Makers' clubs and home hobbyists want a small tracked robot that roams a room by itself and makes music with what it finds. It should find dark objects as well as light ones, drive up to one, and play a beat with two different sounds on the object and a third on the floor. It then records that beat and plays along with the loop, loud enough for a small group. Owners like to alter such robots, so the body must take new holes and parts with hand tools.

It is used indoors on hard floors and short carpet, and crosses cables and door strips. It runs on rechargeable AA cells (14.5 mm across, 50.5 mm long at most) and takes the club's 3.5 mm jack lead for programming.

The maker is a small robotics workshop with an electronics bench and machines for metal, plastics and wood. It has the usual outside suppliers: foundries, moulders, machinists, sheet and rubber shops, printing services, circuit board makers and parts dealers.

| Target | Value |
|---|---|
| Yearly number | 50 |
| Size, parked | at most 145 wide, 215 long, 170 mm high |
| Mass with cells | at most 600 g |
| Supply and average power | 4.8 V, 2.4 W |
| Running time per charge | 3 h |
| Speed on a level floor | at least 0.1 m/s |
| Free height between the tracks | at least 6 mm |
| Drumming | 3 strokes a second from each beater |
| Distance to a flat object while drumming | 20 mm from the robot's foremost point |
| Looking sideways | 30° each way |
| Cost to make | at most 400 dollars |

# The design

**What the tracks must pull**

The hardest normal duty is turning on the spot. At 600 g the robot weighs 5.9 N. With friction of 0.7, tracks 93 mm apart and 82.7 mm between axles, each track must push 0.7 × 5.9 × 82.7 / (4 × 93) = 0.92 N. At a pitch radius of 17.9 mm that is 16 mN m per sprocket. A 143:1 gearmotor with a 130-size motor is rated at 75 mN m and stalls at 280 mN m behind its bridge, so there is ample torque. At 380°/s and eight 13.7 mm links a turn, it runs at 0.116 m/s.

A jam sets the strength. Stall gives 0.28 / 0.0179 = 15.6 N in the track, and up to 31 N on an idler when both runs are tight.

**Fitting two motors between the tracks**

Straight gearmotors end to end would each need an 18.6 mm gearbox and a 26 mm motor, 89 mm for the pair. Only 68 mm lies between the gearboxes' outer faces, so the robot would grow from 128 to 149 mm, over the limit. Right-angle units let the motors lie forward under the deck.

They are then the lowest things between the tracks, which settles the wheel size. With eight teeth the axles stand 23.1 mm up and the motors clear the floor by 8 mm. Six teeth would leave less than 5 mm.

The front idlers turn on a 6 mm aluminium tube with a 1.5 mm wall. With 31 N acting 19 mm outside its dowel, the tube sees 590 N mm / 19.9 mm³ = 30 MPa, which is low for 6063-T6, whose yield is at least 170 MPa. If only one track jams, the lever about the far dowel raises the load on the near one to 31 × 74 / 55 = 42 N.

**A deck that owners can drill**

A bent aluminium chassis would be stiff, but every later change needs metalwork and insulation. Beech takes a hand drill, screws and glue, and a router needs no tooling for 50 sets. The deck is two strips 4 mm thick with a 5 mm gap, through which most leads from below come up. Two 3 mm cross boards on foam tape tie the strips together.

The deck rests on the gearboxes behind and straight on the axle in front. This saves a bracket but tips it nose down by asin(8.75 / 82.7) = 6°. Steel dowels under the strips locate the axle and gearboxes, so the track's length does not depend on how the glue sets.

**Balancing cells and loudspeaker**

Four NiMH cells give 4.8 V. The space under the deck is taken by motors, and a holder laid lengthwise behind it would make the robot over 250 mm long, so the holder lies across the rear. Holder and cells weigh 120 g and act 36 mm behind the drive axle. The 129 g loudspeaker stands on a small tower and acts 33 mm ahead of it. The two nearly cancel, and most of the rest lies forward, so the robot sits on its tracks. Tower wall and divider are 3 mm spruce with tenons.

**One sprung motor for four jobs**

Hobby servos could swing the sticks, but they drive to a set angle and stall if the object is nearer. A small gearmotor with a centring spring needs only a timed pulse: it strikes whatever is there and the spring brings it back. One transistor drives each stick. The same unit turns the head both ways, so 200 of one type are bought each year.

The spring gives 0.7 mN m plus 2.9 mN m/rad. The thin stick's longest stroke, 63.5°, ends against 3.9 mN m; the motor stalls at 8. Holding the head at 35° takes 2.5 mN m, within the rated 3.

**Reaching the object and the floor**

I plan for a flat object 25 mm ahead, 5 mm more than asked, because moves are only timed. The turned head swings about 7 mm further forward and still clears it.

The thick stick is a 6 mm aluminium tube, 93.5 mm long, low on the left. It strikes after 34°. The thin stick is a 3 mm glass-filled nylon rod with a steel screw as its tip, on a post above the deck. At 69.5 mm it stands 150 mm high; a second 93.5 mm stick there would reach 172 mm and break the height limit. A taped tube under the battery beats the floor after 22°.

**Looking around**

Infrared ranging depends on an object's colour, so the head carries an ultrasonic module. A bent 0.8 mm aluminium plate holds it directly on the neck motor's arm. A notched beech stop ends the swing at 35° each way.

**Processes at fifty robots a year**

- Track links are the one piece with real numbers: 2,000 a year. A one-cavity ABS mould roughly halves their estimated cost against printing. It asks for draft, and for slides to form the pin holes.
- Sprockets and idlers, 100 of each, are printed in PA12 powder. This allows hollow wheels and pocketed teeth without a tool.
- Wood is routed or sawn. Most inside corners therefore have a 1.3 mm radius, and the mortises are longer than their tenons to clear it.
- The face plate is laser-cut and bent once. The sticks are sawn stock.

Gearmotors, rangefinder, speakers, cell holder, pins and screws are bought.

**Plugs and moving leads**

The battery plug is of a larger series than the others and fits only the fused socket. Track motors have three-way plugs with an empty middle, so no stick motor can go onto their bridge. Only the head's four leads cross a turning joint in normal use; they are 0.5 mm thick and hang in a loop. The battery's snap clip is the switch.

**Building and reopening it**

The strips are joined first, then dowels, tape, cross boards and blocks. Gearmotors and tail go on from below. Each track is pinned round its wheels on the bench and slid on from the side. Sticks, head, boards, tower, speaker and battery follow. To remove a track, warm off the glued dome and take out two screws; wheels and track then slide off together.

**Check against the brief**

- Size: met, 128 × 192 × 150 mm of the 145 × 215 × 170 allowed; about 137 mm wide with the battery clip's leads, which bow out on the right.
- Mass: first estimated at 470 g, but the parts add up to about 530 g of the 600 allowed, without the components of controller and recorder; to be weighed.
- Supply and power: 4.8 V by four cells; 0.5 A × 4.8 V = 2.4 W, just the target, to be measured; if it is more, the sound level must come down.
- Running time: 2 Ah / 0.5 A = 4 h by calculation; to be tested.
- Speed: 0.116 m/s before track friction; to be tested.
- Free height: met, 8 mm under the motors against 6.
- Drumming: 0.12 s out and 0.18 s back allows 3.3 strokes a second. A stiff gearbox could slow the return to about 0.22 s, which would leave only 2.9 of the 3 asked; to be tested, and if so the 33 ohm that brake the returning sticks must be raised.
- Distance: met at 20 mm for objects at least 125 mm high; lower ones are struck late or missed, so the clubs must say how low theirs are. At 25 mm the thin stick has only about 2 mm to spare.
- Looking sideways: met, 35° each way for 30°.
- Loudness, carpet, cables and door strips: to be tested.
- Recording and playing along: not shown; microphone, speaker and bare recorder board are drawn, the circuit is still to be designed.
- Cells and jack: the holder takes the largest cells, with 14.7 mm bays and 105 mm for two cells and a spring. The controller board has the jack's peg holes, but the jack itself isn't in the model yet.
- Cost: not costed; the parts and work must be priced against 400 dollars before release. Moulded links, one shared sprung motor and untooled wood serve it.

Weak spots still open:
- There are no encoders, brakes, seals or stop button; the clubs must be asked if the snap clip will do for stopping.
- A jammed track presses its front dowel into the beech at close to the wood's limit; a thicker dowel is needed.
- The sticks have no rest stop and swing a little past their rest position on the return; soft stops must be added.
- The head looks 6° down, so its axis meets the floor about 0.64 m ahead and carpet may echo; the face must be bent 6° further back.
- The rangefinder is a 5 V module on a 4.8 V supply; it needs a step-up converter.
- The neck motor's collar overlaps the stop's ledge by 0.4 mm, so the ledge must be cut from 2 to 1.5 mm deep.

design.py (build123d, millimetres) builds the pieces and their assembly, and ends with product, the parts list, where each made piece names the folder of its shop programs. Its other words: bodies: what moves as one, the first standing still; joins: how the copies of a body hold; joints: a tree, each at 0 in the pose drawn; stops: copies that meet at the end of a range; couples: gears, screws, belts and cables; rolls: how it runs on the floor; springs: their two ends; cables: drawn only; order: each copy with the way it comes from, and how far; show: about six seconds of the product at work; along: threaded on before the wire is fixed; yearly: how many are made in a year; spec: the ratings, loads, sizes and flows of such a product; drives: what moves each axis; tools: tool points with their payload. Part 1 of 3:

FILE: design.py
"""Yellow Drum Machine: a tracked hobby robot that seeks things to drum on. It faces -y; its own left is +x."""
import math
from functools import cache

from build123d import *


UP = (Align.CENTER, Align.CENTER, Align.MIN)
DOWN = (Align.CENTER, Align.CENTER, Align.MAX)
RIGHT, LEFT = -1, 1

# Track links and pins
PITCH, LINKS, TEETH = 13.7, 20, 8
LINK_W, TREAD_DEPTH, TREAD_T, TREAD_EDGE = 22.9, 5.2, 1.7, 1.2
LINK_GAP, LINK_END_DRAFT, LINK_DRAFT = 0.25, 4, 1
EAR_R, EAR_X, KNUCKLE_X, LINK_WALL = 2, 8.6, 5.7, 2.6
CRANK_FROM, CRANK_TO, LINK_HOLLOW_R, LINK_ROOT_R = 3, 10.7, 15, 0.5
PIN_D, PIN_L, EAR_HOLE, KNUCKLE_HOLE, PIN_LEAD_IN = 1.6, 22.4, 1.58, 1.8, 0.3
KNURL_D = 1.75  # the pin's outer end bites into its ear with a straight knurl; drawn plain
PITCH_R = PITCH / 2 / math.sin(math.pi / TEETH)
RUN = (LINKS - TEETH) // 2
TRACK_X = 46.5
LEAD = {RIGHT: 2, LEFT: -18}  # degrees by which each track's foremost pin stands above the axle
SAG = (0.5, 0.8, 0.9, 0.8, 0.5)
TAKE_UP = 0.5  # the axles stand so much further apart than six pitches, which takes up the pins' play in both runs
AXLE_Y = (RUN * PITCH + TAKE_UP) / 2
AXLE_Z = PITCH_R * math.cos(math.radians(LEAD[RIGHT])) + TREAD_DEPTH

# Sprockets and idlers
WHEEL_W, WHEEL_FLATS, WHEEL_CORNER = 20, 28.6, 8
BAND_W, TIP_R, NOTCH_R, NOTCH_AT, NOTCH_FLARE = 9.6, 19.2, 1.3, 18.35, 25
DISH_D, DISH_DEPTH = 26.5, 2
DIMPLE_D, DIMPLE_DEPTH, DIMPLE_RINGS = 1.5, 0.8, ((9.8, 16), (5.2, 6))
HUB_D, RECESS_D, RECESS_DEPTH = 11, 26, 15.7  # hollow from the inner side, for lightness
CORE_W, CORE_L, CORE_AT, CORE_DEPTH = 3, 4.6, 16.6, 8.4  # a pocket in each tooth, from the inner side
SOCKET, SOCKET_DEPTH = (7.2, 5), 8  # takes the gearmotor's 7 mm double-flat shaft
SCREW_WEB, SCREW_HOLE, SCREW_WELL = 3, 2.5, 6
IDLER_BORE, LEAD_IN, END_PLAY = 6.2, 0.4, 0.2

# Front axle
AXLE_D, AXLE_WALL = 6, 1.5
AXLE_L, AXLE_THREAD, AXLE_TAP, AXLE_TAP_DRILL, AXLE_LEAD_IN = 110, 4, 10, (3.3, 12), 0.3
SPACER, END_WASHER = (6.4, 12, 1.6), (4.3, 12, 1)  # bore, outside, thickness
AXLE_SCREW_L, AXLE_HEAD_D, AXLE_HEAD_H, AXLE_KEY = 8, 7, 4, 3
DOME_D, DOME_H, DOME_SKIRT, DOME_NOSE = 11.5, 8, 1.5, 3.5
DOME_POCKET = (7.1, 4.3)  # a glued seat on the head of the ISO 4762 M4 screw, 6.78 to 7 across
SLEEVE_D, SLEEVE_BORE, SLEEVE_ROUND = 11.5, 6.2, 1

# Deck. From here on places are on the deck: origin on the rear axle, y rearward, z square to the boards.
DECK_W, DECK_FRONT, DECK_REAR, DECK_GAP = 62, -112, 30, 5
STRIP_T, BOARD_T, TAPE_T, MOTOR_TAPE_T = 4, 3, 2, 1
STRIP_W, STRIP_L = (DECK_W - DECK_GAP) / 2, DECK_REAR - DECK_FRONT
FRONT_L, REAR_L = 48, 22
ROUTED_R, GLUE_PLAY = 1.3, 0.3
SLEEVE_L = TRACK_X - WHEEL_W / 2 - SPACER[2] - END_PLAY - DECK_W / 2

# Drive gearmotor: z along its output, from the inner face; the motor lies at -x
BOX_H, BOX_T, BOX_REAR, BOX_FRONT, BOX_WALL, BOX_SEAM, BOX_OUT = 21.5, 18.6, 11.5, -24.5, 1.3, 9.3, 34
BOX_SCREWS, BOX_HOLES = (-21.3, 6.2), (-18.3, 8.7)
CAN_D, CAN_FLATS, CAN_END, BELL_END, CRADLE_END, ARMATURE_D = 20, 15, -44, -49, -37, 13
SHAFT_D, SHAFT_FLATS, COLLAR_D, SPINDLE_D, GEAR_PIN_D, ROTOR_SHAFT_D = 7, 4.8, 9, 3, 2, 2
DRIVE_MODULE, CROWN_MODULE = 0.35, 0.5
DRIVE_STAGES = ((8, 26), (12, 48), (16, 44), (12, 48))  # pinion and wheel of each stage, 143:1 in all
GEAR_PIN_X = -DRIVE_MODULE * sum(DRIVE_STAGES[1]) / 2
SHAFT_SEAT = TRACK_X - WHEEL_W / 2 - BOX_OUT + BOX_T
STRAP_W, CATCH, CATCH_AT = 10, (4, 5.5), -31
MOTOR_TAPE, MOTOR_GLUE, MOTOR_GLUE_Y = (13, 43), (4, 20, 6), -9
DECK_Z = BOX_H / 2 + MOTOR_TAPE_T
STRIP_TOP = DECK_Z + STRIP_T
BOARD_Z = STRIP_TOP + TAPE_T
DECK_TOP = BOARD_Z + BOARD_T
TILT = math.degrees(math.asin((DECK_Z - AXLE_D / 2) / (2 * AXLE_Y)))  # the deck lies on the gearboxes behind and on the axle in front
DECK = Pos(0, AXLE_Y, AXLE_Z) * Rot(TILT, 0, 0)
AXLE_ON_DECK = (-2 * AXLE_Y * math.cos(math.radians(TILT)), DECK_Z - AXLE_D / 2)

# Four dowels under each strip set the track: its pull draws axle and gearbox against the first two, the others square the gearbox
DOWEL_D, DOWEL_L, DOWEL_HOLE, AXLE_DOWEL_X, BOX_DOWEL_X, BOX_DOWEL_SPAN = 2, 8, 2.05, 27.5, 16.2, 23
DOWELS = [(AXLE_DOWEL_X, AXLE_ON_DECK[0] + (AXLE_D + DOWEL_D) / 2), (BOX_DOWEL_X, BOX_FRONT - DOWEL_D / 2),
          *[(BOX_OUT - BOX_T - DOWEL_D / 2, MOTOR_GLUE_Y + k * BOX_DOWEL_SPAN / 2) for k in (-1, 1)]]
AXLE_GLUE, AXLE_GLUE_X = (21, 13, 11.6), 15

# Tower
WALL_T, WALL_X, WALL_REAR, WALL_FRONT, WALL_FOOT, WALL_STEP = 3, -26.5, -4, -45.5, -52, 52
DIVIDER_X, DIVIDER_REAR, DIVIDER_FRONT = -13, 4.5, -44
ROOF_Z, ROOF_T, ROOF_X, ROOF_Y = 79.5, 4, (-27, 2), (-45.5, -2.5)
TENON_L, TENON_H, TENONS_Y = 9, 3.5, (-37, -10.5)
STUB_L, STUB_H, STUB_Y, STUB_T = 22, 2.3, -24, 1.5
GROOVE_DEPTH = 2  # the circuit boards stand in grooves

# Sawn blocks: section across, section along, length; x and y of the middle
BLOCK, BLOCK_AT = (20, 6, 18), (-9.5, -100)
CHEEK, CHEEK_AT = (4, 10, 23), (-19.5, -83)
POST, POST_AT = (6, 8, 48), (-18.75, -71)
POST_REBATE = 2  # the hi-hat's gearbox sits in it
PILLAR, PILLAR_AT = (4, 5, 50), (8, -13)

# Sprung gearmotor: z along its output, from the gearbox's front; the pager motor lies at +x, the arm at +y
CASE_W, CASE_END, CASE_T, CASE_WALL, CASE_R = 12, 5.5, 6, 0.8, 2
HOLDER_D, HOLDER_L, PAGER_D, NOSE_D, NOSE_L, JOURNAL_D, WIRE_SHAFT_D = 7.2, 11.5, 6, 8.4, 5, 3, 0.8
ARM_HUB_D, ARM_Z, ARM_FACE, HUB_TOP, ARM_W, ARM_PIN_R, ARM_PIN_D, ARM_PIN_TOP = 9, 5.2, 7, 9.5, 5, 9, 1.5, 13.5
SPRUNG_MODULE, SPRUNG_STAGE = 0.2, (9, 39)  # three such stages, 81:1 in all
STAGE_Z, STAGE_W = (-5, -3.6, -2.2), 1.1
PAGER_X = SPRUNG_MODULE * sum(SPRUNG_STAGE) / 2
COIL_R, COIL_WIRE, COIL_Z = 4.8, 0.4, (0.5, 1.7)
HOLDER_COLLAR, HOLDER_RIB = (8.8, 1, 4), 0.8  # across, thick, behind the gearbox; the ribs' thickness
HUB_PILOT = (1.7, 4.2)  # for a 2.2 tapping screw

# Head
NECK_X, NECK_Y, FOOT_Z = -7, -91, 44.3
FACE_W, FACE_H, FACE_T, FACE_Y, FACE_BEND_R = 44, 24, 0.8, -11.5, 0.8
FOOT_L, TONGUE_W, TONGUE_END, FOOT_HOLE, FOOT_SCREW_HOLE = 11, 14, 12.5, 1.7, 2.3
EYE_D, EYE_L, EYE_PITCH, EYE_Z, EYE_HOLE, MESH_D, MESH_PITCH = 16, 11, 22.5, 12.3, 16.4, 13, 1.1
TIE_HOLE, TIE_AT, TIE_WIRE = 2.8, (18.7, 7.6), 0.6
SONAR, SONAR_Y = (43, 20, 1.6), -8.5
SONAR_PADS = [(-18.5, SONAR_Y + SONAR[2], EYE_Z + 6 - 2.54 * k) for k in (0, 1, 2, 4)]  # SRF05: supply, echo, trigger, ground; the mode pad stays open

# Sticks
TUBE_D, TUBE_WALL, TUBE_BUTT, CROSS_HOLE, WRAP_T, BOND = 6, 0.5, 3.5, 1.6, 0.3, 0.25
SNARE_L, SNARE_LEAN, SNARE_BACK, SNARE_WRAP = 93.5, 9.5, 6, (2.5, 13)
TAIL_L, TAIL_DROOP, TAIL_WRAPS = 50, 3.5, ((2.5, 3), (7.5, 39))
ROD_D, ROD_L, ROD_LEAN, TIP_THREAD, TIP_L, TIP_HEAD = 3, 69.5, 2.5, 1.6, 4, (5.2, 1.5)
SNARE_X, SNARE_Y, HIHAT_Z, TAIL_X, TAIL_Y = 18.2, -81, 58, -2.5, 19
STICK_SWING = 70  # the gearmotor's travel to either side of the middle at which its spring holds it; a stick uses one side, the neck both
NECK_SWING, TAIL_SWING = 35, 22  # to the neck's stop and to the floor
SNARE_STRIKE, HIHAT_STRIKE = 34.2, 63.5  # both to a wall 25 ahead of the transducers
STOP_W, STOP_H, STOP_NOTCH, STOP_LEDGE = 21, 20.7, 2.6, 2
POST_SEAT = HIHAT_Z - CASE_W / 2 - STRIP_TOP
LEDGE_H = FOOT_Z - HUB_TOP - CASE_T - DECK_TOP
STOP_GAP = 2 * ARM_PIN_R * math.sin(math.radians(NECK_SWING)) + ARM_W + 0.1

# Top speaker, from the roof upward: outside diameter, thickness
SPEAKER_AT = (-13, -22.5)
SHIELD, BACK_PLATE, MAGNET, TOP_PLATE, MAGNET_BORE, POLE_D = (40, 7.5), (38, 1.5), (44, 9), (38, 2.5), 26, 13
BASKET_Z = SHIELD[1] + BACK_PLATE[1] + MAGNET[1] + TOP_PLATE[1]
BASKET = ((18, 0), (19, 3), (20.4, 3.6), (20.4, 5.5), (19.6, 6.5), (22.6, 13.5), (24.2, 14.1), (24.5, 17.5))  # radius, height
BASKET_T, FLANGE_W, FLANGE_R, FLANGE_HOLES, FLANGE_HOLE, EAR_BEND, EAR_FOLD = 0.5, 50, 4.5, 42, 3.2, 25, 25
WINDOW, WINDOW_Z = (21, 5), 10
BAND_WIRE, LED_LEGS, LED_PITCH, CEMENT = 1.4, 11, 2.54, 1.6

# Under the deck
BEEPER_D, BEEPER_H, BEEPER_CUP, BEEPER_Y, BEEPER_Z = 28, 5, 13.5, -68, 0.5
MIC_D, MIC_H, MIC_PITCH = 9.7, 4.5, 2.54
MIC_Y, MIC_Z, MIC_STICK_T, MIC_EYE_D, MIC_NECK_R = -35, 1.5, 6, 16, 3  # the capsule rides higher than the drive motors
MIC_SEAT, MIC_WAY = (9.9, 4.5), 8

# Battery: AA cells to IEC R6, 9 V snap studs to IEC 60086
CELL_D, CELL_L, CELL_PITCH, CELL_BAY, CONTACT_D, CONTACT_T = 14.3, 50.3, 15.4, 14.7, 8, 0.5
TRAY, TRAY_END, TRAY_Z, TRAY_MOUTH, TRAY_LEAN, TRAY_GAP = (110, 16.5, 26), 2, 19.5, 13.6, 6, 0.3
TRAY_R, TRAY_RELIEF, TRAY_SLOT, TRAY_SLOT_AT = 1.4, (6, 5), (12, 1.5), (30, -9.5)
STUD_SHANK, CELL_STOP = 2, TRAY[0] / 2 - TRAY_END - CONTACT_T
STUD_PITCH, STUD_D, SNAP_D, STUD_H, CLIP_W, CLIP_T, CLIP_SWING = 12.7, 5.7, 8.4, 3, 13, 2, 50

# Circuit boards stand on edge: x rearward (forward on the neck driver), y up, parts toward +z
PCB_T = 1.6
CONTROLLER, CONTROLLER_AT = (46, 60), (10, -40, STRIP_TOP - GROOVE_DEPTH)
RECORDER, RECORDER_AT = (48, 52), (-21.5, -41.5, STRIP_TOP - GROOVE_DEPTH)
DRIVER, DRIVER_AT, DRIVER_TAPE = (20, 26), (WALL_X - TAPE_T, -22, 58), (5.5, 24)
JACK_AT, JACK_PEGS, JACK_PEG_D = (6.5, 54.3), (-2.5, 4.5), 1.7  # 3.5 mm download jack
PH, XH, PLUG_GRIP = (2, 4.5, 6, 8), (2.5, 5.75, 7, 9.8), 0.04  # JST PH and XH, top entry: pitch, thickness, height of socket and of plug
PLUGS = {  # ways, and the middle of the row on the controller
    "head": (4, 4.5, 41), "neck": (4, 4.5, 29.5), "hihat": (2, 4.5, 20.2), "snare": (2, 4.5, 13), "beeper": (2, 15, 7),
    "recorder": (5, 41.5, 45), "battery": (2, 41.5, 33.5), "tail": (2, 41.5, 25.5), "right": (3, 41.5, 17), "left": (3, 41.5, 8)}
RECORDER_PADS = {"lamp": [(44.5, 48.5), (44.5, 45.5)], "controller": [(44.5, 28 + 3 * k) for k in range(5)],
                 "microphone": [(44.5, 22), (44.5, 19)], "speaker": [(44.5, 14), (44.5, 11)]}
RECORDER_HOLES = [(41.5, y) for _, y in RECORDER_PADS["lamp"] + RECORDER_PADS["microphone"]]  # these leads are threaded through, which takes the pull off their joints
DRIVER_PADS = {"controller": [(-7.5, 7), (-7.5, -1), (-7.5, -5), (7.5, 9)], "motor": [(7.5, -2), (7.5, -6)]}
DIP_ROWS, DIP_PITCH, DIP_WAYS, DIP_HOLE, WIRE_HOLE, THREAD_HOLE = 7.62, 2.54, 8, 0.8, 1, 1.4
ANCHOR, ANCHOR_AT, BUNDLE_D, BUNDLE_AT = (4.5, 10, 5), (-26, -70, 50), 4.6, (-30, -41.5, 47)
ANCHOR_JOINTS = [(-0.6, -3, -0.6), (0.6, -1.5, -0.6), (-0.6, 0, 0.6), (0.6, 1.5, 0.6)]
SPLICE, SPLICES_AT = (1.4, 2.2, 6), [(-29, 32, 57), (-25, 32.5, 55)]  # one sleeve for each pole of the top speaker
TIE_GLUE, TIE_GLUE_AT = (5, 1.6), (-39.5, 40)


def across(x, y, z, side=LEFT):
    """Own x rearward, own z toward that side."""
    return Plane((x, y, z), (0, 1, 0), (side, 0, 0)).location


NECK = Pos(NECK_X, NECK_Y, FOOT_Z - HUB_TOP)
SNARE = across(SNARE_X, SNARE_Y, DECK_TOP + CASE_W / 2)
HIHAT = across(POST_AT[0] + POST[0] / 2, POST_AT[1] + POST[1] / 2 - POST_REBATE + CASE_END, HIHAT_Z)
TAIL = Plane((TAIL_X + ARM_FACE + TUBE_D / 2, TAIL_Y, DECK_Z - BLOCK[1] - CASE_END - PAGER_X), (0, 0, 1), (-1, 0, 0)).location
SPRUNG = {"neck": NECK, "snare": SNARE, "hihat": HIHAT, "tail": TAIL}
DRIVE = {side: across(side * (BOX_OUT - BOX_T), 0, 0, side) for side in (RIGHT, LEFT)}
HEAD = Pos(NECK_X, NECK_Y, FOOT_Z)
SONAR_ON_HEAD = Pos(0, SONAR_Y, EYE_Z) * Rot(90, 0, 0)
SNARE_ON_ARM = Pos(0, ARM_PIN_R, ARM_FACE + TUBE_D / 2 + 3 * BOND) * Rot(0, 0, -SNARE_BACK) * Rot(-90 - SNARE_LEAN, 0, 0)
TAIL_ON_ARM = Pos(0, ARM_PIN_R, ARM_FACE + TUBE_D / 2 + BOND) * Rot(0, 0, TAIL_DROOP) * Rot(-90, 0, 0)
ROD_ON_ARM = Pos((ARM_PIN_D + ROD_D) / 2 + BOND, ARM_PIN_R, ARM_FACE + ROD_D / 2 + BOND) * Rot(0, 0, ROD_LEAN) * Rot(-90, 0, 0)
SPEAKER = Pos(*SPEAKER_AT, ROOF_Z + ROOF_T)
LAMP = SPEAKER * Pos(-FLANGE_HOLES / 2, FLANGE_HOLES / 2, BASKET_Z + BASKET[-1][1] - 1) * Rot(0, 0, 90)
BEEPER = Pos(0, BEEPER_Y, BEEPER_Z) * Rot(0, 180, 180)
MIC_STICK = Pos(0, MIC_Y, MIC_Z) * Rot(90, 0, 0)
MIC = MIC_STICK * Pos(0, 0, MIC_STICK_T - MIC_SEAT[1])
BATTERY = Pos(0, DECK_REAR + TRAY_GAP, DECK_TOP) * Rot(TRAY_LEAN, 0, 0) * Pos(0, TRAY[1] / 2, TRAY_Z - DECK_TOP)
CLIP = BATTERY * Plane((-TRAY[0] / 2, 0, -STUD_PITCH / 2), (0, 0, 1), (-1, 0, 0)).location * Rot(0, 0, CLIP_SWING)
CONTROLLER_PLACE, RECORDER_PLACE = across(*CONTROLLER_AT), across(*RECORDER_AT)
DRIVER_PLACE = Plane(DRIVER_AT, (0, -1, 0), (-1, 0, 0)).location


# ---------------------------------------------------------------- tracks
def pin_places(side):
    """y and z of a track's pins in the order of its run: over the idler, along the floor, up the sprocket and forward."""
    turns = [math.radians(k * 360 / TEETH - LEAD[side]) for k in range(TEETH // 2 + 1)]
    front = [(-AXLE_Y - PITCH_R * math.sin(a), AXLE_Z + PITCH_R * math.cos(a)) for a in turns]
    rear = [(-y, 2 * AXLE_Z - z) for y, z in front]
    step = 2 * AXLE_Y / RUN
    lower = [(front[-1][0] + k * step, TREAD_DEPTH) for k in range(1, RUN)]
    upper = [(rear[-1][0] - k * step, rear[-1][1] - sag) for k, sag in enumerate(SAG, 1)]
    return front + lower + rear + upper


def link_places(side):
    pins = pin_places(side)
    return [Pos(side * TRACK_X, *a) * Rot(math.degrees(math.atan2(b[1] - a[1], b[0] - a[0])), 0, 0) for a, b in zip(pins, pins[1:] + pins[:1])]


def link_end(z):
    """How far the link's drafted end stands back from its pin at that height."""
    return LINK_GAP - z * math.tan(math.radians(LINK_END_DRAFT))


def link_wall(z):
    """One cranked side wall, seen from inside the loop, at that height."""
    lean, middle = (z + TREAD_DEPTH - TREAD_T) * math.tan(math.radians(LINK_DRAFT)), (CRANK_FROM + CRANK_TO) / 2
    flanks = (lean, LINK_WALL - lean)
    with BuildSketch(Plane.XY.offset(z)) as wall:
        with BuildLine():
            for x in flanks:
                ear, knuckle = EAR_X + x, KNUCKLE_X + x
                Line((ear, -PITCH / 4), (ear, CRANK_FROM))
                TangentArc((ear, CRANK_FROM), ((ear + knuckle) / 2, middle), tangent=(0, 1))
                TangentArc((knuckle, CRANK_TO), ((ear + knuckle) / 2, middle), tangent=(0, -1))
                Line((knuckle, CRANK_TO), (knuckle, PITCH * 5 / 4))
            Line(*[(EAR_X + x, -PITCH / 4) for x in flanks])
            Line(*[(KNUCKLE_X + x, PITCH * 5 / 4) for x in flanks])
        make_face()
    return wall.sketch


def link_mouths():
    """The lead-ins at the outer ends of the pin holes, on the link's +x side."""
    with BuildPart() as mouths:
        for y, hole, wall in ((0, EAR_HOLE, EAR_X), (PITCH, KNUCKLE_HOLE, KNUCKLE_X)):
            with Locations(Plane.YZ.offset(wall + LINK_WALL) * Pos(y, 0)):
                Cone(hole / 2 - PIN_LEAD_IN, hole / 2 + PIN_LEAD_IN, 2 * PIN_LEAD_IN, align=DOWN)
    return mouths.part


def make_track_link():
    """The trailing pin is the x axis and is tight in the ears; the leading pin, one pitch on, turns in the knuckles."""
    floor = TREAD_T - TREAD_DEPTH
    with BuildPart() as link:
        loft([link_wall(floor), link_wall(EAR_R + 1)], ruled=True)
        mirror(about=Plane.YZ)
        with BuildSketch(Plane.XZ, mode=Mode.PRIVATE) as section:
            with Locations((0, floor - TREAD_T / 2)):
                tread = Rectangle(LINK_W, TREAD_T)
            fillet(tread.vertices().group_by(Axis.Y)[0], TREAD_EDGE)
        extrude(Pos(0, -PITCH / 4) * section.sketch, amount=PITCH * 3 / 2, dir=(0, 1, 0))
        between_walls = link.faces().filter_by(Plane.XY).filter_by(lambda f: abs(f.center().Z - floor) < 0.01).sort_by(SortBy.AREA)[-1]
        fillet(between_walls.edges().filter_by(lambda e: abs(e.center().X) > 1), LINK_ROOT_R)
        with BuildSketch(Plane.YZ):
            low = link_end(-TREAD_DEPTH)
            Polygon((low, -TREAD_DEPTH), (PITCH - low, -TREAD_DEPTH), (PITCH - LINK_GAP, 0), (PITCH, 0), (PITCH, EAR_R), (0, EAR_R), (0, 0), (LINK_GAP, 0), align=None)
            with Locations((0, 0), (PITCH, 0)):
                Circle(EAR_R)
            with Locations((PITCH / 2, PITCH_R * math.cos(math.pi / TEETH))):
                Circle(LINK_HOLLOW_R, mode=Mode.SUBTRACT)
            Circle(EAR_HOLE / 2, mode=Mode.SUBTRACT)
            with Locations((PITCH, 0)):
                Circle(KNUCKLE_HOLE / 2, mode=Mode.SUBTRACT)
        extrude(amount=LINK_W, both=True, mode=Mode.INTERSECT)
        add(link_mouths(), mode=Mode.SUBTRACT)
        add(link_mouths().mirror(Plane.YZ), mode=Mode.SUBTRACT)
    return link.part


def track_pins(side):
    """The twenty pins of one track, which lie in the notches of both wheels. Each is as long as a link is wide over its ears, so that the press stops it flush."""
    with BuildPart() as pins:
        with Locations(*[(0, y, z) for y, z in pin_places(side)]):
            Cylinder(PIN_D / 2, PIN_L, rotation=(0, 90, 0))
        chamfer(pins.edges().filter_by(GeomType.CIRCLE), PIN_LEAD_IN)
    return pins.part


def make_right_track_pins():
    return track_pins(RIGHT)


def make_left_track_pins():
    return track_pins(LEFT)


def octagon():
    with BuildSketch() as outline:
        RegularPolygon(WHEEL_FLATS / 2, TEETH, major_radius=False)
        fillet(outline.vertices(), WHEEL_CORNER)
    return outline.sketch


def toothed_band():
    flare = math.radians(NOTCH_FLARE)
    x, y = NOTCH_AT - NOTCH_R * math.sin(flare), NOTCH_R * math.cos(flare)
    with BuildSketch() as outline:
        Circle(TIP_R)
        with PolarLocations(0, TEETH):
            Polygon((x, -y), (x + 4, -y - 4 * math.tan(flare)), (x + 4, y + 4 * math.tan(flare)), (x, y), align=None, mode=Mode.SUBTRACT)
        with PolarLocations(NOTCH_AT, TEETH):
            Circle(NOTCH_R, mode=Mode.SUBTRACT)
    return outline.sketch


def wheel_blank():
    """What sprocket and idler share; the dished face is +z."""
    with BuildPart() as wheel:
        extrude(octagon(), amount=WHEEL_W / 2, both=True)
        extrude(toothed_band(), amount=BAND_W / 2, both=True)
        with Locations((0, 0, WHEEL_W / 2)):
            Cylinder(DISH_D / 2, DISH_DEPTH, align=DOWN, mode=Mode.SUBTRACT)
            for radius, count in DIMPLE_RINGS:
                with PolarLocations(radius, count):
                    Cylinder(DIMPLE_D / 2, DISH_DEPTH + DIMPLE_DEPTH, align=DOWN, mode=Mode.SUBTRACT)
        with BuildSketch(Plane.XY.offset(-WHEEL_W / 2)):
            Circle(RECESS_D / 2)
            Circle(HUB_D / 2, mode=Mode.SUBTRACT)
        extrude(amount=RECESS_DEPTH, mode=Mode.SUBTRACT)
        with BuildSketch(Plane.XY.offset(-BAND_W / 2)):
            with PolarLocations(CORE_AT, TEETH, 180 / TEETH):
                SlotCenterToCenter(CORE_L, CORE_W, rotation=90)
        extrude(amount=CORE_DEPTH, mode=Mode.SUBTRACT)
    return wheel.part


def make_sprocket():
    with BuildPart() as sprocket:
        add(wheel_blank())
        with BuildSketch(Plane.XY.offset(-WHEEL_W / 2)):
            Circle(SOCKET[0] / 2)
            Rectangle(2 * SOCKET[0], SOCKET[1], mode=Mode.INTERSECT)
        extrude(amount=SOCKET_DEPTH, mode=Mode.SUBTRACT)
        chamfer(sprocket.faces().group_by(Axis.Z)[0].sort_by(SortBy.AREA)[0].inner_wires()[0].edges(), LEAD_IN)
        with Locations((0, 0, WHEEL_W / 2)):
            CounterBoreHole(SCREW_HOLE / 2, SCREW_WELL / 2, WHEEL_W - SOCKET_DEPTH - SCREW_WEB)
    return sprocket.part


def make_idler():
    with BuildPart() as idler:
        add(wheel_blank())
        Hole(IDLER_BORE / 2)
        chamfer(idler.edges().filter_by(GeomType.CIRCLE).filter_by(lambda e: abs(e.radius - IDLER_BORE / 2) < 0.01), LEAD_IN)
    return idler.part


def make_front_axle():
    with BuildPart() as axle:
        Cylinder(AXLE_D / 2, AXLE_L)
        chamfer(axle.edges().filter_by(GeomType.CIRCLE), AXLE_LEAD_IN)
        Hole(AXLE_D / 2 - AXLE_WALL)
        for end in (Plane.XY.offset(AXLE_L / 2), Plane.XY.reverse().offset(AXLE_L / 2)):
            with Locations(end):
                Hole(AXLE_TAP_DRILL[0] / 2, AXLE_TAP_DRILL[1])
                Hole(AXLE_THREAD / 2, AXLE_TAP)  # M4
    return axle.part


def ring(bore, outside, thickness):
    with BuildPart() as washer:
        Cylinder(outside / 2, thickness, align=UP)
        Hole(bore / 2)
    return washer.part


def make_spacer_washer():
    return ring(*SPACER)


def make_axle_sleeve():
    """Between the deck's edge (z = 0) and the idler's inner washer."""
    with BuildPart() as sleeve:
        Cylinder(SLEEVE_D / 2, SLEEVE_L, align=UP)
        fillet(sleeve.edges().sort_by(Axis.Z)[0], SLEEVE_ROUND)
        Hole(SLEEVE_BORE / 2)
    return sleeve.part


def make_dowel():
    with BuildPart() as dowel:
        Cylinder(DOWEL_D / 2, DOWEL_L, align=UP)
        chamfer(dowel.edges().filter_by(GeomType.CIRCLE), DOWEL_D / 10)
    return dowel.part


def make_end_washer():
    return ring(*END_WASHER)


def pan_screw(d, length, head_d, head_h, point=0.0):
    with BuildPart() as screw:
        Cylinder(head_d / 2, head_h, align=UP)
        fillet(screw.edges().sort_by(Axis.Z)[-1], head_h * 0.55)
        Cylinder(d / 2, length - point, align=DOWN)
        if point:
            with Locations((0, 0, point - length)):
                Cone(d / 10, d / 2, point, align=DOWN)
        with Locations((0, 0, head_h)), PolarLocations(0, 2, angular_range=180):
            Box(head_d / 2, head_d / 8, head_h / 2, align=DOWN, mode=Mode.SUBTRACT)
    return screw.part


def make_axle_screw():
    with BuildPart() as screw:
        Cylinder(AXLE_HEAD_D / 2, AXLE_HEAD_H, align=UP)
        chamfer(screw.edges().sort_by(Axis.Z)[-1], AXLE_THREAD / 10)
        Cylinder(AXLE_THREAD / 2, AXLE_SCREW_L, align=DOWN)
        with BuildSketch(Plane.XY.offset(AXLE_HEAD_H)):
            RegularPolygon(AXLE_KEY / 2, 6, major_radius=False)
        extrude(amount=-2.2, mode=Mode.SUBTRACT)
    return screw.part


def make_sprocket_screw():
    return pan_screw(2.2, 9.5, 4.2, 1.8, point=1.8)


def make_head_screw():
    return pan_screw(2.2, 4.5, 4.2, 1.8, point=1.8)


def dome_flank():
    """Where the dome's flank runs into its nose: radius and height."""
    slope = math.radians(40)
    return DOME_NOSE * math.cos(slope), DOME_H - DOME_NOSE + DOME_NOSE * math.sin(slope)


def make_axle_dome():
    with BuildPart() as dome:
        with BuildSketch(Plane.XZ):
            with BuildLine():
                Polyline((0, DOME_H), (0, 0), (DOME_D / 2, 0), (DOME_D / 2, DOME_SKIRT))
                TangentArc((DOME_D / 2, DOME_SKIRT), dome_flank(), tangent=(0, 1))
                RadiusArc(dome_flank(), (0, DOME_H), -DOME_NOSE)
            make_face()
        revolve(axis=Axis.Z)
        Cylinder(DOME_POCKET[0] / 2, DOME_POCKET[1], align=UP, mode=Mode.SUBTRACT)  # over the screw's head
        Cone(DOME_POCKET[0] / 2 + LEAD_IN, DOME_POCKET[0] / 2, LEAD_IN, align=UP, mode=Mode.SUBTRACT)
    return dome.part


# ---------------------------------------------------------------- woodwork
def mortise(width, length):
    """Takes a tenon with the fillets that the cutter leaves at its shoulders."""
    with BuildSketch() as slot:
        SlotCenterToCenter(length + 2 * ROUTED_R, width + GLUE_PLAY, rotation=90)
    return slot.sketch


def housing(block):
    with BuildSketch() as hole:
        RectangleRounded(block[0] + GLUE_PLAY, block[1] + GLUE_PLAY, ROUTED_R)
    return hole.sketch


def strip_place(side):
    return Pos(side * (DECK_GAP + STRIP_W) / 2, (DECK_FRONT + DECK_REAR) / 2, DECK_Z)


def board_groove(size, at):
    with BuildSketch() as groove:
        with Locations((at[0] + PCB_T / 2, at[1] + size[0] / 2)):
            SlotCenterToCenter(size[0], PCB_T + GLUE_PLAY, rotation=90)
    return groove.sketch


def dowel_holes(side):
    """Where the dowels stand in that strip."""
    middle = strip_place(side).position
    return [(side * x - middle.X, y - middle.Y) for x, y in DOWELS]


def make_right_strip():
    x, y, _ = strip_place(RIGHT).position
    with BuildPart() as strip:
        Box(STRIP_W, STRIP_L, STRIP_T, align=UP)
        with BuildSketch():
            with Locations(*[(wall + WALL_T / 2 - x, tenon - y) for wall in (WALL_X, DIVIDER_X) for tenon in TENONS_Y]):
                add(mortise(WALL_T, TENON_L))
        extrude(amount=STRIP_T, mode=Mode.SUBTRACT)
        extrude(Pos(-x, -y, STRIP_T) * board_groove(RECORDER, RECORDER_AT), amount=-GROOVE_DEPTH, mode=Mode.SUBTRACT)
        with Locations(*dowel_holes(RIGHT)):
            Hole(DOWEL_HOLE / 2)
    return strip.part


def make_left_strip():
    x, y, _ = strip_place(LEFT).position
    with BuildPart() as strip:
        Box(STRIP_W, STRIP_L, STRIP_T, align=UP)
        extrude(Pos(PILLAR_AT[0] - x, PILLAR_AT[1] - y) * housing(PILLAR), amount=STRIP_T, mode=Mode.SUBTRACT)
        extrude(Pos(-x, -y, STRIP_T) * board_groove(CONTROLLER, CONTROLLER_AT), amount=-GROOVE_DEPTH, mode=Mode.SUBTRACT)
        with Locations(*dowel_holes(LEFT)):
            Hole(DOWEL_HOLE / 2)
    return strip.part


def front_outline():
    """The front board and its tape: housings for three blocks and a seat for the neck's motor."""
    middle = DECK_FRONT + FRONT_L / 2
    with BuildSketch() as outline:
        Rectangle(DECK_W, FRONT_L)
        for block, (x, y) in ((BLOCK, BLOCK_AT), (CHEEK, CHEEK_AT), (POST, POST_AT)):
            with Locations((x, y - middle)):
                add(housing(block), mode=Mode.SUBTRACT)
        with Locations((NECK_X + PAGER_X, NECK_Y - middle)):
            Circle((HOLDER_D + GLUE_PLAY) / 2, mode=Mode.SUBTRACT)
    return outline.sketch


def make_front_board():
    with BuildPart() as board:
        extrude(front_outline(), amount=BOARD_T)
    return board.part


def make_front_tape():
    with BuildPart() as tape:
        extrude(front_outline(), amount=TAPE_T)
    return tape.part


def slab(length, width, thickness):
    with BuildPart() as piece:
        Box(length, width, thickness, align=UP)
    return piece.part


def make_rear_board():
    return slab(DECK_W, REAR_L, BOARD_T)


def make_rear_tape():
    return slab(DECK_W, REAR_L, TAPE_T)


def make_motor_tape():
    return slab(*MOTOR_TAPE, MOTOR_TAPE_T)


def make_driver_tape():
    """Between the chip's two rows of pins, clear of every solder joint."""
    return slab(*DRIVER_TAPE, TAPE_T)


def panel_outline(corners):
    """A tower panel through those corners (y and z on the deck), with two tenons below and a stub tenon above."""
    with BuildSketch() as outline:
        Polygon(*[(y - STUB_Y, z - STRIP_TOP) for y, z in corners], align=None)
        with Locations(*[(y - STUB_Y, -TENON_H / 2) for y in TENONS_Y]):
            Rectangle(TENON_L, TENON_H)
        with Locations((0, ROOF_Z - STRIP_TOP + STUB_H / 2)):
            Rectangle(STUB_L, STUB_H)
        inside = [(y - STUB_Y + k * TENON_L / 2, 0) for y in TENONS_Y for k in (-1, 1)] + [(k * STUB_L / 2, ROOF_Z - STRIP_TOP) for k in (-1, 1)]
        inside.append((WALL_FRONT - STUB_Y, WALL_STEP - STRIP_TOP))
        fillet([v for v in outline.vertices() if any(math.dist((v.X, v.Y), p) < 0.01 for p in inside)], ROUTED_R)
    return outline.sketch


def wall_outline():
    return panel_outline([(WALL_FOOT, STRIP_TOP), (WALL_REAR, STRIP_TOP), (WALL_REAR, ROOF_Z), (WALL_FRONT, ROOF_Z), (WALL_FRONT, WALL_STEP), (WALL_FOOT, WALL_STEP)])


def divider_outline():
    return panel_outline([(DIVIDER_FRONT, STRIP_TOP), (DIVIDER_REAR, STRIP_TOP), (DIVIDER_REAR, ROOF_Z), (DIVIDER_FRONT, ROOF_Z)])


def make_tower_wall():
    with BuildPart() as wall:
        extrude(wall_outline(), amount=WALL_T)
        with Locations((0, ROOF_Z - STRIP_TOP, 0)):  # the stub is bare-faced, so that the roof's edge stays whole
            Box(2 * STUB_L, 2 * STUB_H, WALL_T - STUB_T, align=(Align.CENTER, Align.MIN, Align.MIN), mode=Mode.SUBTRACT)
    return wall.part


def make_divider():
    with BuildPart() as divider:
        extrude(divider_outline(), amount=WALL_T)
    return divider.part


def roof_mortises():
    x, y = sum(ROOF_X) / 2, STUB_Y - sum(ROOF_Y) / 2
    return [Pos(WALL_X + WALL_T - STUB_T / 2 - x, y) * mortise(STUB_T, STUB_L), Pos(DIVIDER_X + WALL_T / 2 - x, y) * mortise(WALL_T, STUB_L)]


def make_roof():
    with BuildPart() as roof:
        Box(ROOF_X[1] - ROOF_X[0], ROOF_Y[1] - ROOF_Y[0], ROOF_T, align=UP)
        for slot in roof_mortises():
            extrude(slot, amount=STUB_H + GLUE_PLAY, mode=Mode.SUBTRACT)
    return roof.part


def make_neck_stop():
    """The neck's gearbox stands on its ledge, which sets the head's height; the output arm swings between its two horns."""
    with BuildPart() as stop:
        with BuildSketch():
            Rectangle(STOP_W, STOP_H, align=(Align.CENTER, Align.MIN))
            with Locations((0, STOP_H)):
                RectangleRounded(STOP_GAP, 2 * STOP_NOTCH, ROUTED_R, mode=Mode.SUBTRACT)
        extrude(amount=BOARD_T + STOP_LEDGE)
        with Locations((0, LEDGE_H, BOARD_T)):
            Box(STOP_W, STOP_H, STOP_LEDGE, align=(Align.CENTER, Align.MIN, Align.MIN), mode=Mode.SUBTRACT)
    return stop.part


def sawn(block):
    """A length of strip wood with eased edges; the grain runs along z."""
    with BuildPart() as piece:
        with BuildSketch():
            RectangleRounded(block[0], block[1], ROUTED_R)
        extrude(amount=block[2])
    return piece.part


def make_motor_block():
    return sawn(BLOCK)


def make_neck_cheek():
    return sawn(CHEEK)


def make_stick_post():
    with BuildPart() as post:
        add(sawn(POST))
        with Locations((0, POST[1] / 2 - POST_REBATE, POST_SEAT)):
            Box(POST[0], POST_REBATE, POST[2], align=(Align.CENTER, Align.MIN, Align.MIN), mode=Mode.SUBTRACT)
    return post.part


def make_board_pillar():
    return sawn(PILLAR)


def make_microphone_stick():
    """Its stem fills the gap in the deck and ends flush with it; the capsule lies in its eye, against a shoulder."""
    with BuildPart() as stick:
        with BuildSketch() as outline:
            Circle(MIC_EYE_D / 2)
            Rectangle(DECK_GAP, STRIP_TOP - MIC_Z, align=(Align.CENTER, Align.MIN))
            fillet(outline.vertices().filter_by(lambda v: 1 < v.Y < MIC_EYE_D / 2), MIC_NECK_R)
        extrude(amount=MIC_STICK_T)
        with Locations((0, 0, MIC_STICK_T)):
            CounterBoreHole(MIC_WAY / 2, MIC_SEAT[0] / 2, MIC_SEAT[1])
    return stick.part


# ---------------------------------------------------------------- drive gearmotor (bought
def gear(teeth, module, turn=0.0):
    """Spur teeth with backlash; one tooth points along x, or turn pitches from it."""
    r, corners = teeth * module / 2, []
    flank = [(r - 1.25 * module, (0.55 if teeth < 20 else 0.95) * module), (r, 0.66 * module), (r + 0.9 * module, 0.22 * module)]
    for k in range(teeth):
        middle = 2 * math.pi * (k + turn) / teeth
        for radius, half in [(q, -h) for q, h in flank] + flank[::-1]:
            corners.append((radius * math.cos(middle + half / radius), radius * math.sin(middle + half / radius)))
    with BuildSketch() as outline:
        Polygon(*corners, align=None)
    return outline.sketch


def can_section(grow=0.0):
    with BuildSketch() as outline:
        Circle(CAN_D / 2 + grow)
        Rectangle(CAN_D + 2, CAN_FLATS + 2 * grow, mode=Mode.INTERSECT)
    return outline.sketch


def along_motor(x):
    return Plane((x, 0, BOX_T / 2), (0, 1, 0), (1, 0, 0))


@cache
def gearbox_case():
    with BuildPart() as case:
        with Locations(((BOX_REAR + BOX_FRONT) / 2, 0)):
            Box(BOX_REAR - BOX_FRONT, BOX_H, BOX_T, align=UP)
        fillet(case.edges().filter_by(Axis.Z).group_by(Axis.X)[-1], 5)
        extrude(along_motor(BOX_FRONT) * can_section(0.7), amount=CRADLE_END - BOX_FRONT)
        with Locations((CATCH_AT, 0, BOX_T / 2)):  # the lugs that the strap hooks over
            Box(CATCH[0] / 2, CATCH[1] - 0.5, BOX_T, align=(Align.MIN, Align.CENTER, Align.CENTER))
        extrude(along_motor(BOX_FRONT) * can_section(), amount=CRADLE_END - BOX_FRONT, mode=Mode.SUBTRACT)
        with BuildSketch(Plane.XY.offset(BOX_WALL)):
            with Locations((GEAR_PIN_X / 2, 0)):
                SlotCenterToCenter(-GEAR_PIN_X, 18)
            with Locations((BOX_FRONT + BOX_WALL + 4, 0)):
                Rectangle(8, 7)
        extrude(amount=BOX_T - 2 * BOX_WALL, mode=Mode.SUBTRACT)
        with Locations(along_motor(BOX_FRONT)):
            Cylinder(3, 2 * BOX_WALL + 1, mode=Mode.SUBTRACT)
        with Locations((0, 0, BOX_T)):
            Hole(SHAFT_D / 2 + 0.05, 2 * BOX_WALL)
            Hole(SPINDLE_D / 2 + 0.05)
            with Locations((BOX_HOLES[0], BOX_HOLES[1]), (BOX_HOLES[0], -BOX_HOLES[1])):
                Hole(1.25)
            with Locations((BOX_SCREWS[0], BOX_SCREWS[1]), (BOX_SCREWS[0], -BOX_SCREWS[1])):
                CounterBoreHole(0.9, 1.8, 1.5, 13.5)
        with Locations((GEAR_PIN_X, 0, BOX_T / 2)):
            Cylinder(GEAR_PIN_D / 2, BOX_T - 1, mode=Mode.SUBTRACT)
    return case.part


def gearbox_half(keep):
    with BuildPart() as half:
        add(gearbox_case())
        split(bisect_by=Plane.XY.offset(BOX_SEAM), keep=keep)
    return half.part


def make_gearbox_inner_shell():
    return gearbox_half(Keep.BOTTOM)


def make_gearbox_outer_shell():
    return gearbox_half(Keep.TOP)


def make_gearbox_screw():
    return pan_screw(1.8, 12, 3.4, 1.3)


def make_gear_pin():
    with BuildPart() as pin:
        Cylinder(GEAR_PIN_D / 2, BOX_T - 1)
    return pin.part


def make_drive_motor_can():
    with BuildPart() as can:
        extrude(along_motor(BOX_FRONT) * can_section(), amount=CAN_END - BOX_FRONT)
        with Locations(along_motor(BOX_FRONT)):
            Cylinder(3, BOX_WALL, align=UP)
            Cylinder(ROTOR_SHAFT_D / 2 + 0.03, 6, mode=Mode.SUBTRACT)
        with Locations(along_motor(CAN_END)):  # the bore of its two magnets
            Cylinder(ARMATURE_D / 2 + 0.4, BOX_FRONT - CAN_END - 1, align=UP, mode=Mode.SUBTRACT)
    return can.part


def make_drive_motor_end_bell():
    with BuildPart() as bell:
        extrude(along_motor(CAN_END) * can_section(), amount=BELL_END - CAN_END)
        fillet(bell.faces().sort_by(Axis.X)[0].edges(), 1)
        with Locations(along_motor(BELL_END)):
            Cylinder(4.5, 1.5, align=DOWN)
            Cylinder(ROTOR_SHAFT_D / 2 + 0.03, 12, mode=Mode.SUBTRACT)
            with Locations((6.5, 0), (-6.5, 0)):
                Box(0.4, 2, 2, align=DOWN)  # solder tags
            with Locations((0, 2.6, -1.5)):
                Box(4.5, 0.9, 2, align=UP, mode=Mode.SUBTRACT)  # vent
    return bell.part


def make_motor_strap():
    start = BOX_FRONT - 2.5
    with BuildPart() as strap:
        with Locations(((start + BELL_END - 1) / 2, 0, BOX_T / 2)):
            Box(start - BELL_END + 1, STRAP_W, CAN_FLATS + 3.4)
        fillet(strap.edges().filter_by(Axis.Z).group_by(Axis.X)[-1], 1.5)
        fillet(strap.edges().filter_by(Axis.Y).group_by(Axis.X)[0], 1.5)
        with Locations(((start + BELL_END) / 2, 0, BOX_T / 2)):
            Box(start - BELL_END, 12, CAN_FLATS + 1.4, mode=Mode.SUBTRACT)
        with Locations(along_motor(BELL_END)):
            Cylinder(4.5, 4, mode=Mode.SUBTRACT)
        with Locations((CATCH_AT, 0, BOX_T / 2)):
            Box(*CATCH, 2 * BOX_T, mode=Mode.SUBTRACT)
    return strap.part


def make_drive_rotor():
    """Along z from the can's front: armature, shaft and pinion."""
    length, reach = BOX_FRONT - CAN_END, GEAR_PIN_X - BOX_FRONT - DRIVE_STAGES[0][1] * CROWN_MODULE / 2
    with BuildPart() as rotor:
        with Locations((0, 0, reach)):
            Cylinder(ROTOR_SHAFT_D / 2, reach + BOX_FRONT - BELL_END + 2, align=DOWN)
        with Locations((0, 0, -1.2)):
            Cylinder(ARMATURE_D / 2, length - 1.4, align=DOWN)
        extrude(Pos(0, 0, reach - 2.5) * gear(DRIVE_STAGES[0][0], CROWN_MODULE), amount=3.5)
    return rotor.part


def make_crown_wheel():
    (driver, teeth), pinion = DRIVE_STAGES[0], DRIVE_STAGES[1][0]
    r, level = teeth * CROWN_MODULE / 2, BOX_T / 2 - driver * CROWN_MODULE / 2
    with BuildPart() as wheel:
        extrude(Pos(0, 0, BOX_WALL + 0.1) * gear(pinion, DRIVE_MODULE, 0.5), amount=3.8)
        with Locations((0, 0, level - 0.7)):
            Cylinder(r + 0.6, 1.4, align=DOWN)
            Cylinder(2, 5.4, align=UP)
            with PolarLocations(r, teeth, 180 / teeth):
                Box(1, 0.3, 1, align=UP)
        Hole(GEAR_PIN_D / 2 + 0.04)
    return wheel.part


def make_second_wheel():
    with BuildPart() as wheel:
        with Locations((0, 0, BOX_WALL + 0.1)):
            Cylinder(2.3, 13, align=UP)
        extrude(Pos(0, 0, 2.5) * gear(DRIVE_STAGES[1][1], DRIVE_MODULE), amount=2.2)
        extrude(Pos(0, 0, 11.8) * gear(DRIVE_STAGES[2][0], DRIVE_MODULE), amount=2.6)
        Hole(SPINDLE_D / 2 + 0.04)
    return wheel.part


def make_third_wheel():
    with BuildPart() as wheel:
        extrude(Pos(0, 0, 12.1) * gear(DRIVE_STAGES[2][1], DRIVE_MODULE, 0.5), amount=2)
        extrude(Pos(0, 0, 14.1) * gear(DRIVE_STAGES[3][0], DRIVE_MODULE, 0.5), amount=3.1)
        Hole(GEAR_PIN_D / 2 + 0.04)
    return wheel.part


def make_drive_output():
    with BuildPart() as output:
        Cylinder(SPINDLE_D / 2, 14.5, align=UP)
        extrude(Pos(0, 0, 14.5) * gear(DRIVE_STAGES[3][1], DRIVE_MODULE), amount=2.7)
        with Locations((0, 0, SHAFT_SEAT)):
            Cylinder(SHAFT_D / 2, SHAFT_SEAT - 15, align=DOWN)
            Cylinder(COLLAR_D / 2, SHAFT_SEAT - BOX_T - 0.3, align=DOWN)
        with BuildSketch(Plane.XY.offset(SHAFT_SEAT)):
            Circle(SHAFT_D / 2)
            Rectangle(SHAFT_D, SHAFT_FLATS, mode=Mode.INTERSECT)
        extrude(amount=SOCKET_DEPTH)
        with Locations((0, 0, SHAFT_SEAT + SOCKET_DEPTH)):
            Hole(0.85, SOCKET_DEPTH)
    return output.part


# ---------------------------------------------------------------- sprung gearmotor (bought)
@cache
def sprung_outside():
    with BuildPart() as case:
        with BuildSketch():
            with Locations((PAGER_X / 2, 0)):
                RectangleRounded(PAGER_X + 2 * CASE_END, CASE_W, CASE_R)
        extrude(amount=-CASE_T)
        Cylinder(NOSE_D / 2, NOSE_L, align=UP)
        with Locations((PAGER_X, 0, -CASE_T)):
            Cylinder(HOLDER_D / 2, HOLDER_L, align=DOWN)
            Box(HOLDER_COLLAR[0] - 0.4, HOLDER_RIB, HOLDER_COLLAR[2], align=DOWN)
            with Locations((0, 0, -HOLDER_COLLAR[2])):
                Cylinder(HOLDER_COLLAR[0] / 2, HOLDER_COLLAR[1], align=DOWN)
    return case.part


def make_clear_housing():
    with BuildPart() as case:
        add(sprung_outside())
        with BuildSketch(Plane.XY.offset(-CASE_WALL)):
            with Locations((PAGER_X / 2, 0)):
                RectangleRounded(PAGER_X + 2 * (CASE_END - CASE_WALL), CASE_W - 2 * CASE_WALL, CASE_R - CASE_WALL)
        extrude(amount=2 * CASE_WALL - CASE_T, mode=Mode.SUBTRACT)
        with Locations((0, 0, NOSE_L)):
            Hole(JOURNAL_D / 2 + 0.04, NOSE_L + 2 * CASE_WALL)
            Hole(WIRE_SHAFT_D / 2 + 0.04, NOSE_L + CASE_T)
        with Locations((PAGER_X, 0, -CASE_T)):
            Cylinder(PAGER_D / 2, HOLDER_L, align=DOWN, mode=Mode.SUBTRACT)
            Cylinder(1.2, CASE_WALL, align=UP, mode=Mode.SUBTRACT)
        with Locations((PAGER_X, 0, -CASE_WALL)):
            Cylinder(WIRE_SHAFT_D / 2, -STAGE_Z[1] - CASE_WALL + 0.2, align=DOWN)  # the idle wheel's pin
        with Locations((COIL_R, 0, 0)):
            Hole(COIL_WIRE / 2, 0.6)
    return case.part


def make_pager_motor():
    with BuildPart() as motor:
        with Locations((0, 0, -CASE_T)):
            Cylinder(PAGER_D / 2, HOLDER_L, align=DOWN)
            Hole(WIRE_SHAFT_D / 2 + 0.03, HOLDER_L - 0.5)
        with Locations((0, 0, -CASE_T - 1)):
            Cylinder(PAGER_D / 2 - 0.4, HOLDER_L - 2.5, align=DOWN, mode=Mode.SUBTRACT)
    return motor.part


def make_pager_rotor():
    with BuildPart() as rotor:
        with Locations((0, 0, STAGE_Z[0])):
            Cylinder(WIRE_SHAFT_D / 2, HOLDER_L + 0.3, align=DOWN)
        with Locations((0, 0, -CASE_T - 1.1)):
            Cylinder(PAGER_D / 2 - 0.6, HOLDER_L - 2.7, align=DOWN)
        extrude(Pos(0, 0, STAGE_Z[0]) * gear(SPRUNG_STAGE[0], SPRUNG_MODULE), amount=STAGE_W)
    return rotor.part


def idle_wheel(stage):
    """Wheel and pinion in one."""
    with BuildPart() as wheel:
        extrude(Pos(0, 0, STAGE_Z[stage]) * gear(SPRUNG_STAGE[1], SPRUNG_MODULE), amount=STAGE_W)
        extrude(Pos(0, 0, STAGE_Z[stage] + STAGE_W) * gear(SPRUNG_STAGE[0], SPRUNG_MODULE), amount=STAGE_Z[2] - STAGE_Z[0] - STAGE_W - 0.1)
        Hole(WIRE_SHAFT_D / 2 + 0.04)
    return wheel.part


def make_first_pager_wheel():
    return idle_wheel(0)


def make_second_pager_wheel():
    return idle_wheel(1)


@cache
def arm_outside():
    with BuildPart() as arm:
        with Locations((0, 0, ARM_Z)):
            Cylinder(ARM_HUB_D / 2, HUB_TOP - ARM_Z, align=UP)
        with BuildSketch(Plane.XY.offset(ARM_Z)):
            with Locations((0, ARM_PIN_R / 2)):
                SlotCenterToCenter(ARM_PIN_R, ARM_W, rotation=90)
        extrude(amount=ARM_FACE - ARM_Z)
        with Locations((0, ARM_PIN_R, ARM_FACE)):
            Cylinder(ARM_PIN_D / 2, ARM_PIN_TOP - ARM_FACE, align=UP)
    return arm.part

def make_output_arm():
    with BuildPart() as arm:
        add(arm_outside())
        with Locations((0, 0, STAGE_Z[2])):
            Cylinder(JOURNAL_D / 2, ARM_Z - STAGE_Z[2], align=UP)
            Cylinder(WIRE_SHAFT_D / 2, CASE_T + STAGE_Z[2], align=DOWN)
        extrude(Pos(0, 0, STAGE_Z[2]) * gear(SPRUNG_STAGE[1], SPRUNG_MODULE), amount=-STAGE_Z[2] - CASE_WALL - 0.1)
        with Locations((0, COIL_R, ARM_Z)):
            Cylinder(COIL_WIRE / 2, 1.2, align=UP, mode=Mode.SUBTRACT)
        with Locations((0, 0, HUB_TOP)):
            Hole(HUB_PILOT[0] / 2, HUB_PILOT[1])
    return arm.part


def make_return_spring():  # its three turns are drawn as one ring, and its crossed legs as a hook at each end
    """A centring coil of 2.9 mN m/rad, wound up by 0.7 mN m: either way the arm leaves the middle against that preload."""
    with BuildPart() as spring:
        with Locations((0, 0, COIL_Z[0])):
            add(ring(2 * COIL_R - COIL_WIRE, 2 * COIL_R + COIL_WIRE, COIL_Z[1] - COIL_Z[0]))
        with Locations((COIL_R, 0, COIL_Z[0])):
            Cylinder(COIL_WIRE / 2 - 0.01, COIL_Z[0] + 0.6, align=DOWN)
        with Locations((0, COIL_R, COIL_Z[1])):
            Cylinder(COIL_WIRE / 2 - 0.01, ARM_Z + 1.2 - COIL_Z[1], align=UP)
    return spring.part


# ---------------------------------------------------------------- head and sticks
def foot_outline():
    """The face plate's foot, seen from above, as far as the bend."""
    bend, back = FACE_Y + FACE_T + FACE_BEND_R, FACE_Y + FOOT_L
    with BuildSketch() as outline:
        Polygon((-FACE_W / 2, bend), (FACE_W / 2, bend), (FACE_W / 2, back), (TONGUE_W / 2, back), (TONGUE_W / 2, TONGUE_END),
                (-TONGUE_W / 2, TONGUE_END), (-TONGUE_W / 2, back), (-FACE_W / 2, back), align=None)
        fillet([v for v in outline.vertices() if v.Y > bend + 1], 2)
        with Locations((0, ARM_PIN_R)):
            Circle(FOOT_HOLE / 2, mode=Mode.SUBTRACT)  # clocked by the arm's pin
        Circle(FOOT_SCREW_HOLE / 2, mode=Mode.SUBTRACT)  # screwed to the middle of the hub
    return outline.sketch


def face_outline():
    """The face, seen from in front, above the bend."""
    with BuildSketch() as outline:
        with Locations((0, FACE_T + FACE_BEND_R)):
            Rectangle(FACE_W, FACE_H - FACE_T - FACE_BEND_R, align=(Align.CENTER, Align.MIN))
        fillet(outline.vertices().group_by(Axis.Y)[-1], FACE_T)
        for k in (RIGHT, LEFT):
            with Locations((k * EYE_PITCH / 2, EYE_Z)):
                Circle(EYE_HOLE / 2, mode=Mode.SUBTRACT)
            with Locations((k * TIE_AT[0], EYE_Z + k * TIE_AT[1])):
                Circle(TIE_HOLE / 2, mode=Mode.SUBTRACT)
    return outline.sketch


def make_face_plate():
    outer = FACE_T + FACE_BEND_R
    with BuildPart() as plate:
        extrude(foot_outline(), amount=FACE_T)
        extrude(Plane.XZ.offset(-FACE_Y) * face_outline(), amount=FACE_T, dir=(0, 1, 0))
        with BuildSketch(Plane.YZ):
            with Locations((FACE_Y + outer, outer)):
                Circle(outer)
                Circle(FACE_BEND_R, mode=Mode.SUBTRACT)
                Rectangle(outer, outer, align=Align.MAX, mode=Mode.INTERSECT)
        extrude(amount=FACE_W / 2, both=True)
    return plate.part


def make_rangefinder_board():
    with BuildPart() as board:
        Box(*SONAR, align=DOWN)
        with Locations(TIE_AT, (-TIE_AT[0], -TIE_AT[1])):
            Hole(TIE_HOLE / 2)
    return board.part


def make_rangefinder_chips():
    with BuildPart() as chips:
        with Locations((0, 0, -SONAR[2])):
            with GridLocations(11, 0, 3, 1):
                Box(4, 10, 1.5, align=DOWN)
                with GridLocations(5, 1.27, 2, 7):
                    Box(1, 0.4, 0.8, align=DOWN)
            with Locations((0, 7.8)), GridLocations(5.5, 0, 5, 1):
                Box(3.2, 1.6, 0.8, align=DOWN)
    return chips.part


def make_transducer():
    with BuildPart() as can:
        Cylinder(EYE_D / 2, EYE_L, align=UP)
        fillet(can.edges().sort_by(Axis.Z)[-1], 0.7)
        with Locations((0, 0, EYE_L)):
            Hole(MESH_D / 2, 1.5)
    return can.part


def make_transducer_mesh():
    with BuildPart() as mesh:
        with BuildSketch(Plane.XY.offset(EYE_L - 1.5)):
            Circle(MESH_D / 2)
        extrude(amount=1)
        with BuildSketch(Plane.XY.offset(EYE_L - 0.5).rotated((0, 0, 45))):
            with Locations(*[p for p in GridLocations(MESH_PITCH, MESH_PITCH, 11, 11).local_locations if p.position.length < (MESH_D - MESH_PITCH) / 2]):
                Rectangle(MESH_PITCH * 0.65, MESH_PITCH * 0.65)
        extrude(amount=-0.7, mode=Mode.SUBTRACT)
    return mesh.part


def make_tie_wire():
    """Through the holes of plate and board and round their edges: x outward from the hole, y forward from the board's face."""
    near, far = TIE_HOLE / 2 - TIE_WIRE / 2 - 0.1, FACE_W / 2 - TIE_AT[0] + TIE_WIRE / 2 + 0.1
    front, back = SONAR_Y - FACE_Y + TIE_WIRE / 2, -SONAR[2] - TIE_WIRE / 2
    with BuildPart() as wire:
        with BuildLine() as way:
            FilletPolyline((near, back), (far, back), (far, front), (near, front), radius=TIE_WIRE * 0.7, close=True)
        with BuildSketch(Plane(way.line @ 0, z_dir=way.line % 0)):
            Circle(TIE_WIRE / 2)
        sweep()
    return wire.part


def tube(length):
    """The cross hole for the arm's pin is cut later, through the origin and square to the x axis."""
    with BuildPart() as stick:
        with Locations((0, 0, -TUBE_BUTT)):
            Cylinder(TUBE_D / 2, length, align=UP)
        Hole(TUBE_D / 2 - TUBE_WALL)
    return stick.part


def make_snare_stick():
    with BuildPart() as stick:
        add(tube(SNARE_L))
        Cylinder(CROSS_HOLE / 2, 2 * TUBE_D, rotation=(90 + SNARE_LEAN, 0, 0), mode=Mode.SUBTRACT)
    return stick.part


def make_tail_stick():
    with BuildPart() as stick:
        add(tube(TAIL_L))
        Cylinder(CROSS_HOLE / 2, 2 * TUBE_D, rotation=(90, 0, 0), mode=Mode.SUBTRACT)
    return stick.part


def make_hihat_stick():
    with BuildPart() as stick:
        with Locations((0, 0, -TUBE_BUTT)):
            Cylinder(ROD_D / 2, ROD_L, align=UP)
        with Locations((0, 0, ROD_L - TUBE_BUTT)):
            Hole(TIP_THREAD / 2, TIP_L + 1)  # M1.6
    return stick.part


def make_tip_screw():
    return pan_screw(TIP_THREAD, TIP_L, *TIP_HEAD)


def make_snare_wrap():
    return ring(TUBE_D, TUBE_D + 2 * WRAP_T, SNARE_WRAP[1])


def make_tail_root_wrap():
    return ring(TUBE_D, TUBE_D + 2 * WRAP_T, TAIL_WRAPS[0][1])


def make_tail_wrap():
    with BuildPart() as wrap:
        Cylinder(TUBE_D / 2 + WRAP_T, TAIL_WRAPS[1][1] + WRAP_T, align=UP)
        fillet(wrap.edges().sort_by(Axis.Z)[-1], WRAP_T)
        Cylinder(TUBE_D / 2, TAIL_WRAPS[1][1], align=UP, mode=Mode.SUBTRACT)
    return wrap.part


# ---------------------------------------------------------------- speakers, lamp and microphone (bought)
def make_shield_magnet():
    return ring(MAGNET_BORE, *SHIELD)


def make_speaker_yoke():
    with BuildPart() as yoke:
        Cylinder(BACK_PLATE[0] / 2, BACK_PLATE[1], align=UP)
        Cylinder(POLE_D / 2, BASKET_Z - SHIELD[1], align=UP)
    return yoke.part


def make_speaker_magnet():
    with BuildPart() as magnet:
        add(ring(MAGNET_BORE, *MAGNET))
        chamfer(magnet.edges().filter_by(GeomType.CIRCLE), 0.5)
    return magnet.part


def make_speaker_top_plate():
    with BuildPart() as plate:
        Cylinder(TOP_PLATE[0] / 2, TOP_PLATE[1], align=UP)
        Cone(TOP_PLATE[0] / 2 + CEMENT, TOP_PLATE[0] / 2, CEMENT, align=UP)  # the fillet of cement on the magnet, in one with the plate
        Hole(POLE_D / 2 + 1)
    return plate.part
